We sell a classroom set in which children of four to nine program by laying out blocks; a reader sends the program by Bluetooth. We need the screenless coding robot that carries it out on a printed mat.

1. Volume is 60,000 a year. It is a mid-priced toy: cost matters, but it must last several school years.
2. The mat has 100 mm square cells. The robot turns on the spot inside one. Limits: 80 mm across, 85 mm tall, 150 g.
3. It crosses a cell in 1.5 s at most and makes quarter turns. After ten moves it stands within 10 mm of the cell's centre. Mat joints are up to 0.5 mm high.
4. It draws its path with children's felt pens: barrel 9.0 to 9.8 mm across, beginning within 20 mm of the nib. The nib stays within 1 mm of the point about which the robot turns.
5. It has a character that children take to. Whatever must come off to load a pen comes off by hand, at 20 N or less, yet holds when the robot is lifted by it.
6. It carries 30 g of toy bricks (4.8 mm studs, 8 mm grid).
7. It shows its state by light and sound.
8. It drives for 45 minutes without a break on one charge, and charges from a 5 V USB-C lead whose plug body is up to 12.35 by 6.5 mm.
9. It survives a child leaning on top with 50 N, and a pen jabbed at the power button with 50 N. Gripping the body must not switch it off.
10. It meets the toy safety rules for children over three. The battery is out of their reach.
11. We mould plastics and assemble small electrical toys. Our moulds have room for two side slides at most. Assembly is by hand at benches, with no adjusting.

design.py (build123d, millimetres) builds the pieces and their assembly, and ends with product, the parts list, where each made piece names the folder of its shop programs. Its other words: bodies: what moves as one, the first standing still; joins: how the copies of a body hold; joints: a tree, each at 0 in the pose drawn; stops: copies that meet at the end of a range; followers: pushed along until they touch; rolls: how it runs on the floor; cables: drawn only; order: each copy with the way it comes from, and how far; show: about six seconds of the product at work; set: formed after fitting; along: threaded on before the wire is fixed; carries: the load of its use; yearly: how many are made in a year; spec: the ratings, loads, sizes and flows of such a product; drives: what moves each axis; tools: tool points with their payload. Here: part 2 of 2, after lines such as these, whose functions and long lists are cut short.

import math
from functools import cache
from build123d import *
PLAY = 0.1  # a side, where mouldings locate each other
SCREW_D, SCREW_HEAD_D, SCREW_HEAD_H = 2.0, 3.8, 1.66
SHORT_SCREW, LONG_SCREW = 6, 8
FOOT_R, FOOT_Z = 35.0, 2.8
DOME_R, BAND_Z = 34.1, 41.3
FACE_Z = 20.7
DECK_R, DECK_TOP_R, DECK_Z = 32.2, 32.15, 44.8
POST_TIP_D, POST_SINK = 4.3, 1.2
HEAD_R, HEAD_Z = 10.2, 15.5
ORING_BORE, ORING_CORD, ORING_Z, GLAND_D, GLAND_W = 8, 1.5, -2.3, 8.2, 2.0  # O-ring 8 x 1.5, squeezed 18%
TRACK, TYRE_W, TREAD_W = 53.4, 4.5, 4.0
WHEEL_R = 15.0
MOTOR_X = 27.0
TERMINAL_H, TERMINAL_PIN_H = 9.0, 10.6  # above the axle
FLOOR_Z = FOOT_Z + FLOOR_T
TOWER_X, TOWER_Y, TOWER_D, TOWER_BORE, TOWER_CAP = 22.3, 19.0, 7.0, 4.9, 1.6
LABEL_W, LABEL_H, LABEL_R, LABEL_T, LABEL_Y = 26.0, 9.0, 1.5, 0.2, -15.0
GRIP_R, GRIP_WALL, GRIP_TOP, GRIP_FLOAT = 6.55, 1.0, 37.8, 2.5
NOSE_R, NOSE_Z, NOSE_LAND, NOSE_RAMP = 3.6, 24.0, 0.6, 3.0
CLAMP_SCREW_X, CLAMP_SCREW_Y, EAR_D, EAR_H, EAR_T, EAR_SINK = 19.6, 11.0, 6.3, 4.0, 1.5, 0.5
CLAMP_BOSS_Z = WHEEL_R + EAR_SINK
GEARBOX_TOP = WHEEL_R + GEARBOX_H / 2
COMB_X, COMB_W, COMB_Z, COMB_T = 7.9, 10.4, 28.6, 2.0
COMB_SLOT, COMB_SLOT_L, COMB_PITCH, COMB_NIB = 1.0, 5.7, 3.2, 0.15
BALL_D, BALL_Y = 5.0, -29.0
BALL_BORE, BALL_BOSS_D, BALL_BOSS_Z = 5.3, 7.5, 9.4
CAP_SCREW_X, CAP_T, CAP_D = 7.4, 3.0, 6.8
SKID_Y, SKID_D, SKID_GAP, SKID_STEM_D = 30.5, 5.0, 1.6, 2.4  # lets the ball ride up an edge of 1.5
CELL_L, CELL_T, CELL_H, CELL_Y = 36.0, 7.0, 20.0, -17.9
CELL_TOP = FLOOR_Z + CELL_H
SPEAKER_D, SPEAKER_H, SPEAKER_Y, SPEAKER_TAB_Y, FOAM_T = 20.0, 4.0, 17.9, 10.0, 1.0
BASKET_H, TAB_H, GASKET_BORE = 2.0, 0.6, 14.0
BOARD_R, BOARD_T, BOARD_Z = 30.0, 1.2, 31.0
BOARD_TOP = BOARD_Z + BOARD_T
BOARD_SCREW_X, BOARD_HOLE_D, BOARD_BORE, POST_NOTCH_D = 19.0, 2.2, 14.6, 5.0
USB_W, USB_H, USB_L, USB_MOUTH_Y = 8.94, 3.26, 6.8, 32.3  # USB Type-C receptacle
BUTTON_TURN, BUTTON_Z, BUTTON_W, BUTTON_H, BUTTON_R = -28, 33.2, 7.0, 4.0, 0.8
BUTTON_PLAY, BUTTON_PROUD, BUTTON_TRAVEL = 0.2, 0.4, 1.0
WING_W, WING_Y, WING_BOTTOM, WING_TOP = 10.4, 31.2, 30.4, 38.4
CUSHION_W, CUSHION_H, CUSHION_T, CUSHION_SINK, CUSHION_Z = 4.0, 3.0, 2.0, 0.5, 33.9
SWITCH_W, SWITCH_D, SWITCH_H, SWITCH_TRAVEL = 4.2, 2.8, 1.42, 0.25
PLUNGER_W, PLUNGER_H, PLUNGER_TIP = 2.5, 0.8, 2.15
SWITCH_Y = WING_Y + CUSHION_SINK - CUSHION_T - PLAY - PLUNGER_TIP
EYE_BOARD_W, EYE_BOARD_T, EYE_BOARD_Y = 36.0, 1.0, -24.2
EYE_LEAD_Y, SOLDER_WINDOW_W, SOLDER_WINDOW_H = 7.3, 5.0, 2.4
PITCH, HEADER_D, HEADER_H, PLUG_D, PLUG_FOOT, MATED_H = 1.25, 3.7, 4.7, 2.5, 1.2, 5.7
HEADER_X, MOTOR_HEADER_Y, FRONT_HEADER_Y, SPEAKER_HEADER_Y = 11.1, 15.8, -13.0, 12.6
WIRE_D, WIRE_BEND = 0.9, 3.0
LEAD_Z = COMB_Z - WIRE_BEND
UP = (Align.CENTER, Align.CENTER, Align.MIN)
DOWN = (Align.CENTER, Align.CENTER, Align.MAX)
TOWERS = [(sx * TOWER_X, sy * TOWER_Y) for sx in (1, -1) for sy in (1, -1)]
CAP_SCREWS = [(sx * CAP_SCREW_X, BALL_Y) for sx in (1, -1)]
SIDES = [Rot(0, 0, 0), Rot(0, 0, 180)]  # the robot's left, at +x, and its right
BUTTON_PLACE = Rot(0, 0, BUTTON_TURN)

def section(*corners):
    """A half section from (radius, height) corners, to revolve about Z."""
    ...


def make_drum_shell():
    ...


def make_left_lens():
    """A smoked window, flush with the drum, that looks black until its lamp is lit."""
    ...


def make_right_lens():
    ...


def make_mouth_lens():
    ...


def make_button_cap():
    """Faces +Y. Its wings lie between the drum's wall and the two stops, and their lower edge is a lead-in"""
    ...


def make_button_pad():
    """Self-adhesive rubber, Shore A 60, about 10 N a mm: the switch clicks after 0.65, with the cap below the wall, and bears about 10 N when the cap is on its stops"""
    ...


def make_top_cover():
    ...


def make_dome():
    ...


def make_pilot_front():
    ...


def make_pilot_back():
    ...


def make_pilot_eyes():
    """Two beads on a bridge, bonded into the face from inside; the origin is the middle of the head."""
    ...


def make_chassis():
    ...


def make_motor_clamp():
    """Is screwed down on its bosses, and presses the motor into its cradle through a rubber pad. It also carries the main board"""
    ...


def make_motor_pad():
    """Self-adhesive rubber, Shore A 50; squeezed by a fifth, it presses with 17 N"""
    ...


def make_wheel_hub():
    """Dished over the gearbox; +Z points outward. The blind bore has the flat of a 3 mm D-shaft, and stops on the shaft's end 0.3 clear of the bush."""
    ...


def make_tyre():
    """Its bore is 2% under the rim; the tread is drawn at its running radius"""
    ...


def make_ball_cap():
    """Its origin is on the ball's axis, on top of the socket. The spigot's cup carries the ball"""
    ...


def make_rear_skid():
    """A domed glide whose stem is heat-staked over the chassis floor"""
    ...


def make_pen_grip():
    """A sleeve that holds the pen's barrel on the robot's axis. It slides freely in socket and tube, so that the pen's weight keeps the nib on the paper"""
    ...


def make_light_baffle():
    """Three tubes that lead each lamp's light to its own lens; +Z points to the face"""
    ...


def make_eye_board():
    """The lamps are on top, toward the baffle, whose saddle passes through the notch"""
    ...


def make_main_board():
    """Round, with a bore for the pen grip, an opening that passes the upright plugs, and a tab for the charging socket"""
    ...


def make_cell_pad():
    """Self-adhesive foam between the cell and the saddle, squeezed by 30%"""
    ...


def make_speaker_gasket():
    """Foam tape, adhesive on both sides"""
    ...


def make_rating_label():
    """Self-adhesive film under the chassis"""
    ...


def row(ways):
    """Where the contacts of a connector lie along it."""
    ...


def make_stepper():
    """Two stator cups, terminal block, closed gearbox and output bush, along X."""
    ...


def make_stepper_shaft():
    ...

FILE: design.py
def make_cell():
    with BuildPart() as cell:
        Box(CELL_L, CELL_T, CELL_H, align=UP)
        fillet(cell.edges().filter_by(Axis.X), 1.5)
    return cell.part


def make_speaker():
    """Its membrane faces down; two solder tabs stand on the basket."""
    r = SPEAKER_D / 2
    with BuildPart() as speaker:
        revolve(section((0, 0.6), (r - 2, 0.6), (r - 2, 0), (r, 0), (r, BASKET_H), (r / 2 + 1, BASKET_H), (r / 2, SPEAKER_H), (0, SPEAKER_H)), Axis.Z)
        with Locations(*[(x, SPEAKER_TAB_Y - SPEAKER_Y, BASKET_H) for x in row(2)]):
            Box(0.9, 1.6, TAB_H, align=UP)
    return speaker.part


def make_usb_socket():
    """Its mouth faces +Y; the origin is under its middle."""
    with BuildPart() as socket:
        with BuildSketch(Plane.XZ):
            with Locations((0, USB_H / 2)):
                RectangleRounded(USB_W, USB_H, 1.3)
        extrude(amount=USB_L / 2, both=True)
        with BuildSketch(Plane.XZ.offset(-USB_L / 2)):
            with Locations((0, USB_H / 2)):
                RectangleRounded(8.34, 2.56, 1.1)
                Rectangle(6.69, 0.7, mode=Mode.SUBTRACT)
        extrude(amount=6.2, mode=Mode.SUBTRACT)
    return socket.part


def make_power_switch():
    """Side-push tactile switch; its plunger points to +Y. Its two pegs, which stand in the board, are left off"""
    with BuildPart() as switch:
        Box(SWITCH_W, SWITCH_D, SWITCH_H, align=UP)
        with Locations((0, SWITCH_D / 2, SWITCH_H / 2)):
            Box(PLUNGER_W + 0.1, SWITCH_D + 2 * SWITCH_TRAVEL, PLUNGER_H + 0.1, mode=Mode.SUBTRACT)
    return switch.part


def make_switch_plunger():
    with BuildPart() as plunger:
        with Locations((0, PLUNGER_TIP / 2, SWITCH_H / 2)):
            Box(PLUNGER_W, PLUNGER_TIP, PLUNGER_H)
    return plunger.part


def plug_outline(ways, play):
    """A plug's section, with the rib that keys it."""
    with BuildSketch() as outline:
        Rectangle(ways * PITCH + 0.6 + play, PLUG_D + play)
        with Locations((0, PLUG_D / 2)):
            Rectangle(0.8 + play, 0.6 + play)
    return outline.sketch


def make_header(ways):
    """Upright surface-mount header; its solder tails point to +Y."""
    length = (ways - 1) * PITCH + 3.0
    with BuildPart() as header:
        Box(length, HEADER_D, HEADER_H, align=UP)
        with Locations((0, -0.45)):
            Box(length + 3.0, 2.8, 2.2, align=UP)
        with Locations(*[(x, HEADER_D / 2) for x in row(ways)]):
            Box(0.32, 1.2, 0.25, align=UP)
        extrude(Pos(0, 0, PLUG_FOOT) * plug_outline(ways, -0.02), HEADER_H, mode=Mode.SUBTRACT)
    return header.part


def make_plug(ways):
    """Crimp housing, where it stands in its header."""
    with BuildPart() as plug:
        extrude(Pos(0, 0, PLUG_FOOT) * plug_outline(ways, 0), MATED_H - PLUG_FOOT)
        with Locations((0, 0, MATED_H)):
            Box((ways - 1) * PITCH + 3.0, PLUG_D, 0.8, align=DOWN)
    return plug.part


def make_screw(length):
    r, head = SCREW_D / 2, SCREW_HEAD_D / 2
    with BuildPart() as screw:
        revolve(section((0, -length), (0.2, -length), (r, 1.6 - length), (r, 0), (head, 0), (head, 0.96), (1.3, SCREW_HEAD_H), (0, SCREW_HEAD_H)), Axis.Z)
        with Locations((0, 0, SCREW_HEAD_H)):
            Box(2.0, 0.45, 0.9, align=DOWN, mode=Mode.SUBTRACT)
            Box(0.45, 2.0, 0.9, align=DOWN, mode=Mode.SUBTRACT)
    return screw.part


def make_oring():
    with BuildPart() as ring:
        Torus((ORING_BORE + ORING_CORD) / 2, ORING_CORD / 2)
    return ring.part


def make_ball():
    with BuildPart() as ball:
        Sphere(BALL_D / 2)
    return ball.part


# Places on the main board, whose origin is under its middle
USB_PLACE = Pos(0, USB_MOUTH_Y - USB_L / 2)
SWITCH_PLACE = BUTTON_PLACE * Pos(0, SWITCH_Y)
MOTOR_HEADERS = [Pos(HEADER_X, MOTOR_HEADER_Y), Pos(-HEADER_X, MOTOR_HEADER_Y)]
CELL_HEADER = Pos(-HEADER_X, FRONT_HEADER_Y) * Rot(0, 0, 180)
EYES_HEADER = Pos(HEADER_X, FRONT_HEADER_Y) * Rot(0, 0, 180)
SPEAKER_HEADER = Pos(0, SPEAKER_HEADER_Y)

if __name__ == "__main__":
    on_board = Pos(0, 0, BOARD_TOP)
    baffle_place = Pos(0, EYE_BOARD_Y, FACE_Z) * Rot(90, 0, 0)
    eye_board_place = baffle_place * Pos(0, 0, -EYE_BOARD_T)
    motor_places = [side * Pos(MOTOR_X, 0, WHEEL_R) for side in SIDES]
    wheel_places = [side * Pos(TRACK / 2, 0, WHEEL_R) * Rot(0, 90, 0) for side in SIDES]
    three_way_places = [on_board * CELL_HEADER, on_board * EYES_HEADER]
    short_screw, long_screw = make_screw(SHORT_SCREW), make_screw(LONG_SCREW)
    stepper, shaft, clamp, hub, tyre = make_stepper(), make_stepper_shaft(), make_motor_clamp(), make_wheel_hub(), make_tyre()
    assembly = Compound(children=[
        make_chassis(),  # Chassis-1
        make_drum_shell(),  # Drum shell-1
        make_top_cover(),  # Top cover-1
        Pos(0, 0, BAND_Z) * make_dome(),  # Dome-1
        Pos(0, 0, DECK_Z) * make_pilot_front(),  # Pilot front-1
        Pos(0, 0, DECK_Z) * make_pilot_back(),  # Pilot back-1
        Pos(0, 0, DECK_Z + HEAD_Z) * make_pilot_eyes(),  # Pilot eyes-1
        Pos(0, 0, DECK_Z + ORING_Z) * make_oring(),  # Pilot ring-1
        make_left_lens(),  # Left lens-1
        make_right_lens(),  # Right lens-1
        make_mouth_lens(),  # Mouth lens-1
        baffle_place * make_light_baffle(),  # Light baffle-1
        eye_board_place * make_eye_board(),  # Eye board-1
        *[place * stepper for place in motor_places],  # Geared stepper
        *[place * shaft for place in motor_places],  # Stepper shaft
        *[side * Pos(CLAMP_SCREW_X, 0, GEARBOX_TOP) * make_motor_pad() for side in SIDES],  # Motor pad
        *[side * clamp for side in SIDES],  # Motor clamp
        *[place * hub for place in wheel_places],  # Wheel hub
        *[place * tyre for place in wheel_places],  # Tyre
        Pos(0, BALL_Y, BALL_D / 2) * make_ball(),  # Ball-1
        Pos(0, BALL_Y, BALL_BOSS_Z) * make_ball_cap(),  # Ball cap-1
        Pos(0, SKID_Y, FOOT_Z) * make_rear_skid(),  # Rear skid-1
        make_pen_grip(),  # Pen grip-1
        Pos(0, CELL_Y, FLOOR_Z) * make_cell(),  # Cell-1
        Pos(0, CELL_Y, CELL_TOP) * make_cell_pad(),  # Cell pad-1
        Pos(0, SPEAKER_Y, FLOOR_Z) * make_speaker_gasket(),  # Speaker gasket-1
        Pos(0, SPEAKER_Y, FLOOR_Z + FOAM_T) * make_speaker(),  # Speaker-1
        Pos(0, LABEL_Y, FOOT_Z + 0.05) * make_rating_label(),  # Rating label-1
        Pos(0, 0, BOARD_Z) * make_main_board(),  # Main board-1
        on_board * USB_PLACE * make_usb_socket(),  # Charging socket-1
        on_board * SWITCH_PLACE * make_power_switch(),  # Power switch-1
        on_board * SWITCH_PLACE * make_switch_plunger(),  # Switch plunger-1
        BUTTON_PLACE * make_button_cap(),  # Button cap-1
        BUTTON_PLACE * Pos(0, WING_Y + CUSHION_SINK, CUSHION_Z) * Rot(90, 0, 0) * make_button_pad(),  # Button pad-1
        *[on_board * place * make_header(4) for place in MOTOR_HEADERS],  # Four-way header
        *[on_board * place * make_plug(4) for place in MOTOR_HEADERS],  # Four-way plug
        *[place * make_header(3) for place in three_way_places],  # Three-way header
        *[place * make_plug(3) for place in three_way_places],  # Three-way plug
        on_board * SPEAKER_HEADER * make_header(2),  # Two-way header-1
        on_board * SPEAKER_HEADER * make_plug(2),  # Two-way plug-1
        *[side * Pos(CLAMP_SCREW_X, y, CLAMP_BOSS_Z + EAR_T) * long_screw for side in SIDES for y in (CLAMP_SCREW_Y, -CLAMP_SCREW_Y)],  # Long screw
        *[Pos(x, y, BOARD_Z - POST_SINK - TOWER_CAP) * Rot(180, 0, 0) * long_screw for x, y in TOWERS],  # Long screw
        *[Pos(x, y, BALL_BOSS_Z + CAP_T) * long_screw for x, y in CAP_SCREWS],  # Long screw
        *[side * Pos(BOARD_SCREW_X, 0, BOARD_TOP) * short_screw for side in SIDES],  # Short screw
    ])


def made(folder, material, finish):
    return {"folder": folder, "material": material, "finish": finish}


def bought(name, finish, material, grams):
    return {"bought": name, "finish": finish, "material": material, "grams": grams}


def copies(piece, *numbers):
    return [f"{piece}-{n}" for n in numbers]


def put(names, way, travel):
    return {"put": names, "from": way, "travel": travel}


def over_to_plug(x, riser_y, plug_y):
    """A wire's way up through its slot in the comb and the main board, over, and down into its plug; the loop lets the plug be lifted out."""
    way = math.copysign(1, plug_y - riser_y)
    over = [((x, y, LOOP_Z + WIRE_BEND), (0, way, 0)) for y in (riser_y + way * WIRE_BEND, plug_y - way * WIRE_BEND)]
    return [((x, riser_y, COMB_Z), ABOVE), ((x, riser_y, LOOP_Z), ABOVE), *over, ((x, plug_y, LOOP_Z), BELOW), ((x, plug_y, PLUG_Z), BELOW)]


def from_the_front(x):
    """A wire's way back under the main board to the comb's front slot, and on to its plug."""
    return [((x, -COMB_PITCH - WIRE_BEND, LEAD_Z), BEHIND), *over_to_plug(x, -COMB_PITCH, FRONT_HEADER_Y)]


def lead(colours, x, route):
    """One wire for each contact; route gives the points of the wire at that x."""
    return [{"d": WIRE_D, "finish": f"{colour} plastic", "through": [["body", list(p), list(d)] for p, d in route(x + dx)]}
            for colour, dx in zip(colours, row(len(colours)))]


def motor_route(x):
    return [((x, 0, WHEEL_R + TERMINAL_PIN_H), ABOVE), *over_to_plug(x, 0, MOTOR_HEADER_Y)]


def cell_route(x):
    return [((x, CELL_Y, CELL_TOP + WIRE_D / 2), BEHIND), *from_the_front(x)]


def eyes_route(x):
    return [((x, EYE_BOARD_Y + EYE_BOARD_T, FACE_Z + EYE_LEAD_Y), BEHIND), *from_the_front(x)]


def speaker_route(x):
    """By the rear slot of the right-hand comb, and across under the motor's lead."""
    comb_x, across = x - HEADER_X, tuple(Vector(HEADER_X, SPEAKER_HEADER_Y - COMB_PITCH).normalized())
    return [((x, SPEAKER_TAB_Y, FLOOR_Z + FOAM_T + BASKET_H + TAB_H), ABOVE), ((comb_x, SPEAKER_TAB_Y, LEAD_Z - WIRE_BEND), ABOVE),
            ((comb_x, SPEAKER_TAB_Y - WIRE_BEND, LEAD_Z), AHEAD), ((comb_x, COMB_PITCH + WIRE_BEND, LEAD_Z), AHEAD),
            ((comb_x, COMB_PITCH, COMB_Z), ABOVE), ((comb_x, COMB_PITCH, BOARD_TOP + WIRE_BEND), ABOVE),
            ((x - HEADER_X / 2, (COMB_PITCH + SPEAKER_HEADER_Y) / 2, LOOP_Z + WIRE_BEND), across), ((x, SPEAKER_HEADER_Y, PLUG_Z), BELOW)]


ABOVE, BELOW, AHEAD, BEHIND, LEFT, RIGHT = (0, 0, 1), (0, 0, -1), (0, -1, 0), (0, 1, 0), (1, 0, 0), (-1, 0, 0)
PLUG_Z = BOARD_TOP + MATED_H
LOOP_Z = PLUG_Z + 0.5
BUTTON_AT = tuple((BUTTON_PLACE * Pos(0, WING_Y, BUTTON_Z)).position)
BUTTON_IN = tuple((BUTTON_PLACE * Pos(AHEAD)).position)
WHITE, BLACK, SMOKED, GREY = "#e3eaf3 plastic", "black plastic", "#14161d plastic", "#666a50 plastic"
STEPPER = "geared stepper motor 15 mm, 18 degrees, 2 x 30 ohm, 3.7 V 0.12 A, spur gearbox 1:30"
SWITCH = "tactile switch KMS231GP, side push, with pegs, 3 N, 32 V 50 mA"
MAP_STEP = 100

product = {
    "name": "Screen-free coding robot",
    "yearly": 60000,
    "pieces": {
        "Chassis": made("chassis", "ABS", WHITE),
        "Drum shell": made("drum_shell", "ABS", WHITE),
        "Top cover": made("top_cover", "ABS", WHITE),
        "Dome": made("dome", "ABS", "clear #ffb000 plastic"),  # the clear grade, MABS
        "Pilot front": made("pilot_front", "ABS", GREY),
        "Pilot back": made("pilot_back", "ABS", GREY),
        "Pilot eyes": made("pilot_eyes", "ABS", BLACK),
        "Left lens": made("left_lens", "PC", SMOKED),
        "Right lens": made("right_lens", "PC", SMOKED),
        "Mouth lens": made("mouth_lens", "PC", SMOKED),
        "Light baffle": made("light_baffle", "ABS", BLACK),
        "Motor clamp": made("motor_clamp", "ABS", BLACK),
        "Motor pad": made("motor_pad", "rubber EPDM", "black rubber"),
        "Wheel hub": made("wheel_hub", "acetal (POM)", "white plastic"),
        "Tyre": made("tyre", "silicone", "black rubber"),
        "Ball cap": made("ball_cap", "acetal (POM)", "white plastic"),
        "Rear skid": made("rear_skid", "acetal (POM)", "white plastic") | {"set": True},
        "Pen grip": made("pen_grip", "acetal (POM)", "white plastic"),
        "Button cap": made("button_cap", "ABS", WHITE),
        "Button pad": made("button_pad", "rubber EPDM", "black rubber"),
        "Main board": made("main_board", "FR4", "green plastic"),
        "Eye board": made("eye_board", "FR4", "green plastic"),
        "Cell pad": made("cell_pad", "foam", "black foam"),
        "Speaker gasket": made("speaker_gasket", "foam", "black foam"),
        "Rating label": made("rating_label", "PET", "light grey plastic"),
        "Geared stepper": bought(STEPPER, "zinc steel", "steel", 14.5),
        "Stepper shaft": bought(STEPPER, "steel", "steel", 0.5),
        "Cell": bought("lithium polymer cell 702035, 3.7 V 500 mAh, with protection board and thermistor", "aluminium", "aluminium", 11),  # its pouch is a laminate
        "Speaker": bought("speaker 20 mm, 8 ohm 1 W", "zinc steel", "steel", 2.4),
        "Charging socket": bought("USB-C socket USB4125, 6 contacts, 5 V 3 A", "steel", "steel", 0.5),
        "Power switch": bought(SWITCH, "steel", "steel", 0.1),
        "Switch plunger": bought(SWITCH, BLACK, "PA6", 0.01),
        **{f"{name}-way header": bought(f"PicoBlade header 53398, {ways} way, 1 A", "#e8dfc8 plastic", "PA6", 0.05 * ways) for name, ways in (("Two", 2), ("Three", 3), ("Four", 4))},
        **{f"{name}-way plug": bought(f"PicoBlade plug 51021, {ways} way, 1 A", "white plastic", "PA6", 0.03 * ways) for name, ways in (("Two", 2), ("Three", 3), ("Four", 4))},
        "Ball": {"bought": "BALL 5"},
        "Pilot ring": {"bought": f"ORING {ORING_BORE}x{ORING_CORD}"},
        "Long screw": {"bought": f"TAPPING 2x{LONG_SCREW}"},
        "Short screw": {"bought": f"TAPPING 2x{SHORT_SCREW}"},
    },
    "bodies": {
        "body": ["Chassis-1"],
        "left wheel": ["Stepper shaft-1", "Wheel hub-1", "Tyre-1"],
        "right wheel": ["Stepper shaft-2", "Wheel hub-2", "Tyre-2"],
        "ball": ["Ball-1"],
        "pen grip": ["Pen grip-1"],
        "button": ["Button cap-1", "Button pad-1"],
        "plunger": ["Switch plunger-1"],
    },
    "joins": [
        ["Dome-1", "Top cover-1", "snap"],
        ["Pilot ring-1", "Top cover-1", "press"], ["Pilot ring-1", "Pilot back-1", "press"],
        ["Pilot front-1", "Pilot back-1", "glue"],
        ["Pilot eyes-1", "Pilot front-1", "glue"],
        *[[glass, "Drum shell-1", "glue"] for glass in ("Left lens-1", "Right lens-1", "Mouth lens-1")],
        *[[f"Wheel hub-{n}", f"Stepper shaft-{n}", "press"] for n in (1, 2)],
        *[[f"Tyre-{n}", f"Wheel hub-{n}", "press"] for n in (1, 2)],  # stretched over the flange
        *[[f"Motor pad-{n}", f"Geared stepper-{n}", "glue"] for n in (1, 2)],
        ["Rear skid-1", "Chassis-1", "stake"],
        ["Cell pad-1", "Cell-1", "glue"],
        ["Button pad-1", "Button cap-1", "glue"],
        ["Speaker gasket-1", "Chassis-1", "glue"], ["Speaker-1", "Speaker gasket-1", "glue"],
        ["Rating label-1", "Chassis-1", "glue"],
        *[[part, "Main board-1", "solder"] for part in ("Charging socket-1", "Power switch-1", "Two-way header-1", *copies("Three-way header", 1, 2), *copies("Four-way header", 1, 2))],
        # The plugs hold by their contacts and a friction lock
        *[[f"{name}-way plug-{n}", f"{name}-way header-{n}", "press"] for name, count in (("Two", 1), ("Three", 2), ("Four", 2)) for n in range(1, count + 1)],
    ],
    "joints": [
        {"name": "left wheel", "type": "hinge", "on": "body", "moves": "left wheel", "at": [TRACK / 2, 0, WHEEL_R], "axis": LEFT},
        {"name": "right wheel", "type": "hinge", "on": "body", "moves": "right wheel", "at": [-TRACK / 2, 0, WHEEL_R], "axis": LEFT},
        {"name": "ball", "type": "ball", "on": "body", "moves": "ball", "at": [0, BALL_Y, BALL_D / 2], "axis": LEFT},
        {"name": "pen grip", "type": "slide", "on": "body", "moves": "pen grip", "at": [0, 0, NOSE_Z], "axis": ABOVE, "range": [0, GRIP_FLOAT]},
        {"name": "button", "type": "slide", "on": "body", "moves": "button", "at": BUTTON_AT, "axis": BUTTON_IN, "range": [0, BUTTON_TRAVEL]},
        {"name": "plunger", "type": "slide", "on": "body", "moves": "plunger", "at": BUTTON_AT, "axis": BUTTON_IN, "range": [0, SWITCH_TRAVEL]},
    ],
    "stops": [
        {"joint": "pen grip", "at": 0, "between": ["Pen grip-1", "Chassis-1"]},
        {"joint": "pen grip", "at": GRIP_FLOAT, "between": ["Pen grip-1", "Top cover-1"]},
        {"joint": "button", "at": 0, "between": ["Button cap-1", "Drum shell-1"]},
        {"joint": "button", "at": BUTTON_TRAVEL, "between": ["Button cap-1", "Drum shell-1"]},
    ],
    # The switch's own spring returns plunger and button; the pad takes up the travel that is left once the plunger has bottomed.
    "followers": [{"joint": "plunger", "between": ["Switch plunger-1", "Button pad-1"], "toward": -1}],

    # Held to 0.09 A, the stepper gives 0.45 mN m at 640 steps a second and 0.9 at a start; the gearbox is 1:30 and 70% efficient. The figures are estimates for this size.
    "drives": [{"joint": joint, "by": [f"Geared stepper-{n}", f"Stepper shaft-{n}"], "rated": 0.009, "peak": 0.019, "speed": 384, "brake": False}
               for n, joint in ((1, "left wheel"), (2, "right wheel"))],
    "rolls": {"along": AHEAD, "wheels": [["left wheel", "Tyre-1"], ["right wheel", "Tyre-2"], ["ball.turn", "Ball-1"]]},
    "tools": [{"on": "Top cover-1", "at": [0, 0, DECK_Z], "payload_kg": 0.03}],
    "carries": [{"on": ["Top cover-1"], "newtons": 0.3}],
    # VBUS: 5 V, 0.7 A at most, from the charging socket. The charger takes 0.26 A, watches the cell's thermistor and lights a red or a green lamp, also with the robot off.
    # VBAT: 3.3 to 4.2 V, 0.5 A at most (1 C), from the protected cell by its three-core lead and 1 A plug, through a 0.75 A fuse.
    # VRAW: the cell or, while it is plugged in, VBUS, so that the charger feeds nothing but the cell and can end the charge.
    # VSYS: VRAW behind the power latch. Each press of the button turns the latch over in hardware, which cuts the drives; the controller can only turn it off, and does so when the cell's thermistor shows its maker's temperature limit.
    # +3V3: 30 mA from the regulator for the Bluetooth controller and the sound memory.
    # +4V5: 50 mA (80 mA of VSYS) from the MT3608 step-up converter, which could give 0.3 A, for the eye board, by a three-core lead with data and ground.
    # Each stepper: 2 x 0.09 A, 0.5 W (0.16 A of VSYS), chopped by its own DRV8833 dual bridge, by a four-core lead; it runs open loop, without brake or encoder, and sleeps between moves.
    # Speaker: 0.17 W (60 mA of VSYS) from the PAM8301, by a two-core lead.
    "cables": [
        *lead(("red", "blue", "yellow", "black"), HEADER_X, motor_route),
        *lead(("red", "blue", "yellow", "black"), -HEADER_X, motor_route),
        *lead(("white", "black", "red"), -HEADER_X, cell_route),
        *lead(("black", "green", "red"), HEADER_X, eyes_route),
        *lead(("red", "black"), 0, speaker_route),
    ],
    "order": [
        {"group": "pilot", "steps": [{"put": ["Pilot front-1"]}, put(["Pilot eyes-1"], BEHIND, 15), put(["Pilot back-1"], BEHIND, 15), put(["Pilot ring-1"], BELOW, 8)]},
        {"group": "drum", "steps": [{"put": ["Drum shell-1"]}, {"put": ["Left lens-1", "Right lens-1", "Mouth lens-1"], "path": [[0, 8, 0], [0, 0, 30]]}]},
        *[{"group": f"drive {n}", "steps": [{"put": [f"Geared stepper-{n}", f"Stepper shaft-{n}"]}, put([f"Wheel hub-{n}"], way, 15), put([f"Tyre-{n}"], way, 15)]}
          for n, way in ((1, LEFT), (2, RIGHT))],
        {"group": "eyes", "steps": [{"put": ["Eye board-1"]}, put(["Light baffle-1"], AHEAD, 15)]},
        {"group": "button", "steps": [{"put": ["Button cap-1"]}, put(["Button pad-1"], BUTTON_IN, 5)]},
        {"group": "board", "steps": [{"put": ["Main board-1"]}, put(["Power switch-1", "Switch plunger-1"], ABOVE, 10),
                                     put(["Charging socket-1", "Two-way header-1", *copies("Three-way header", 1, 2), *copies("Four-way header", 1, 2)], ABOVE, 10)]},
        {"put": ["Chassis-1"]}, put(["Rear skid-1"], BELOW, 10),
        put(["Ball-1"], ABOVE, 35), put(["Ball cap-1"], ABOVE, 35), put(copies("Long screw", 9, 10), ABOVE, 35),
        put(["Speaker gasket-1"], ABOVE, 35), put(["Speaker-1"], ABOVE, 35),
        put(["Cell-1"], ABOVE, 35), put(["Cell pad-1"], ABOVE, 15),
        put(["@drive 1"], ABOVE, 35), put(["@drive 2"], ABOVE, 35), put(copies("Motor pad", 1, 2), ABOVE, 20),
        put(copies("Motor clamp", 1, 2), ABOVE, 25), put(copies("Long screw", 1, 2, 3, 4), ABOVE, 30),
        put(["@eyes"], ABOVE, 30),
        # The five leads are pressed into the combs, and stand upright. The board is fitted and plugged in on the open chassis, the cell last.
        put(["Pen grip-1"], ABOVE, 35), put(["@board"], ABOVE, 35), put(copies("Short screw", 1, 2), ABOVE, 20),
        put(["Two-way plug-1", "Three-way plug-2", *copies("Four-way plug", 1, 2)], ABOVE, 12), put(["Three-way plug-1"], ABOVE, 12),
        put(["@drum"], ABOVE, 45), {"put": ["@button"], "path": [[PLAY * 2 * way for way in BUTTON_IN], [0, 0, 12]]},
        put(["Top cover-1"], ABOVE, 40), put(copies("Long screw", 5, 6, 7, 8), BELOW, 40),
        put(["Rating label-1"], BELOW, 8),
        put(["@pilot"], ABOVE, 10), put(["Dome-1"], ABOVE, 35),
    ],
    "show": [
        {"move": {"button": BUTTON_TRAVEL}, "seconds": 0.25},
        {"move": {"button": 0}, "light": True, "seconds": 0.35},
        {"move": {"roll": MAP_STEP}, "seconds": 1.5},
        {"move": {"roll": -MAP_STEP}, "seconds": 3.0},
        {"move": {"roll": 0}, "seconds": 1.5},
    ],
    "spec": {"size": [2 * FOOT_R, 2 * FOOT_R, BAND_Z + DOME_R], "grams": 130, "volts": 3.7,
             "loads": [{"on": "Dome-1", "newtons": 50, "way": BELOW, "at": [0, 0, BAND_Z + DOME_R]}, {"joint": "button", "newtons": 50}]},
}
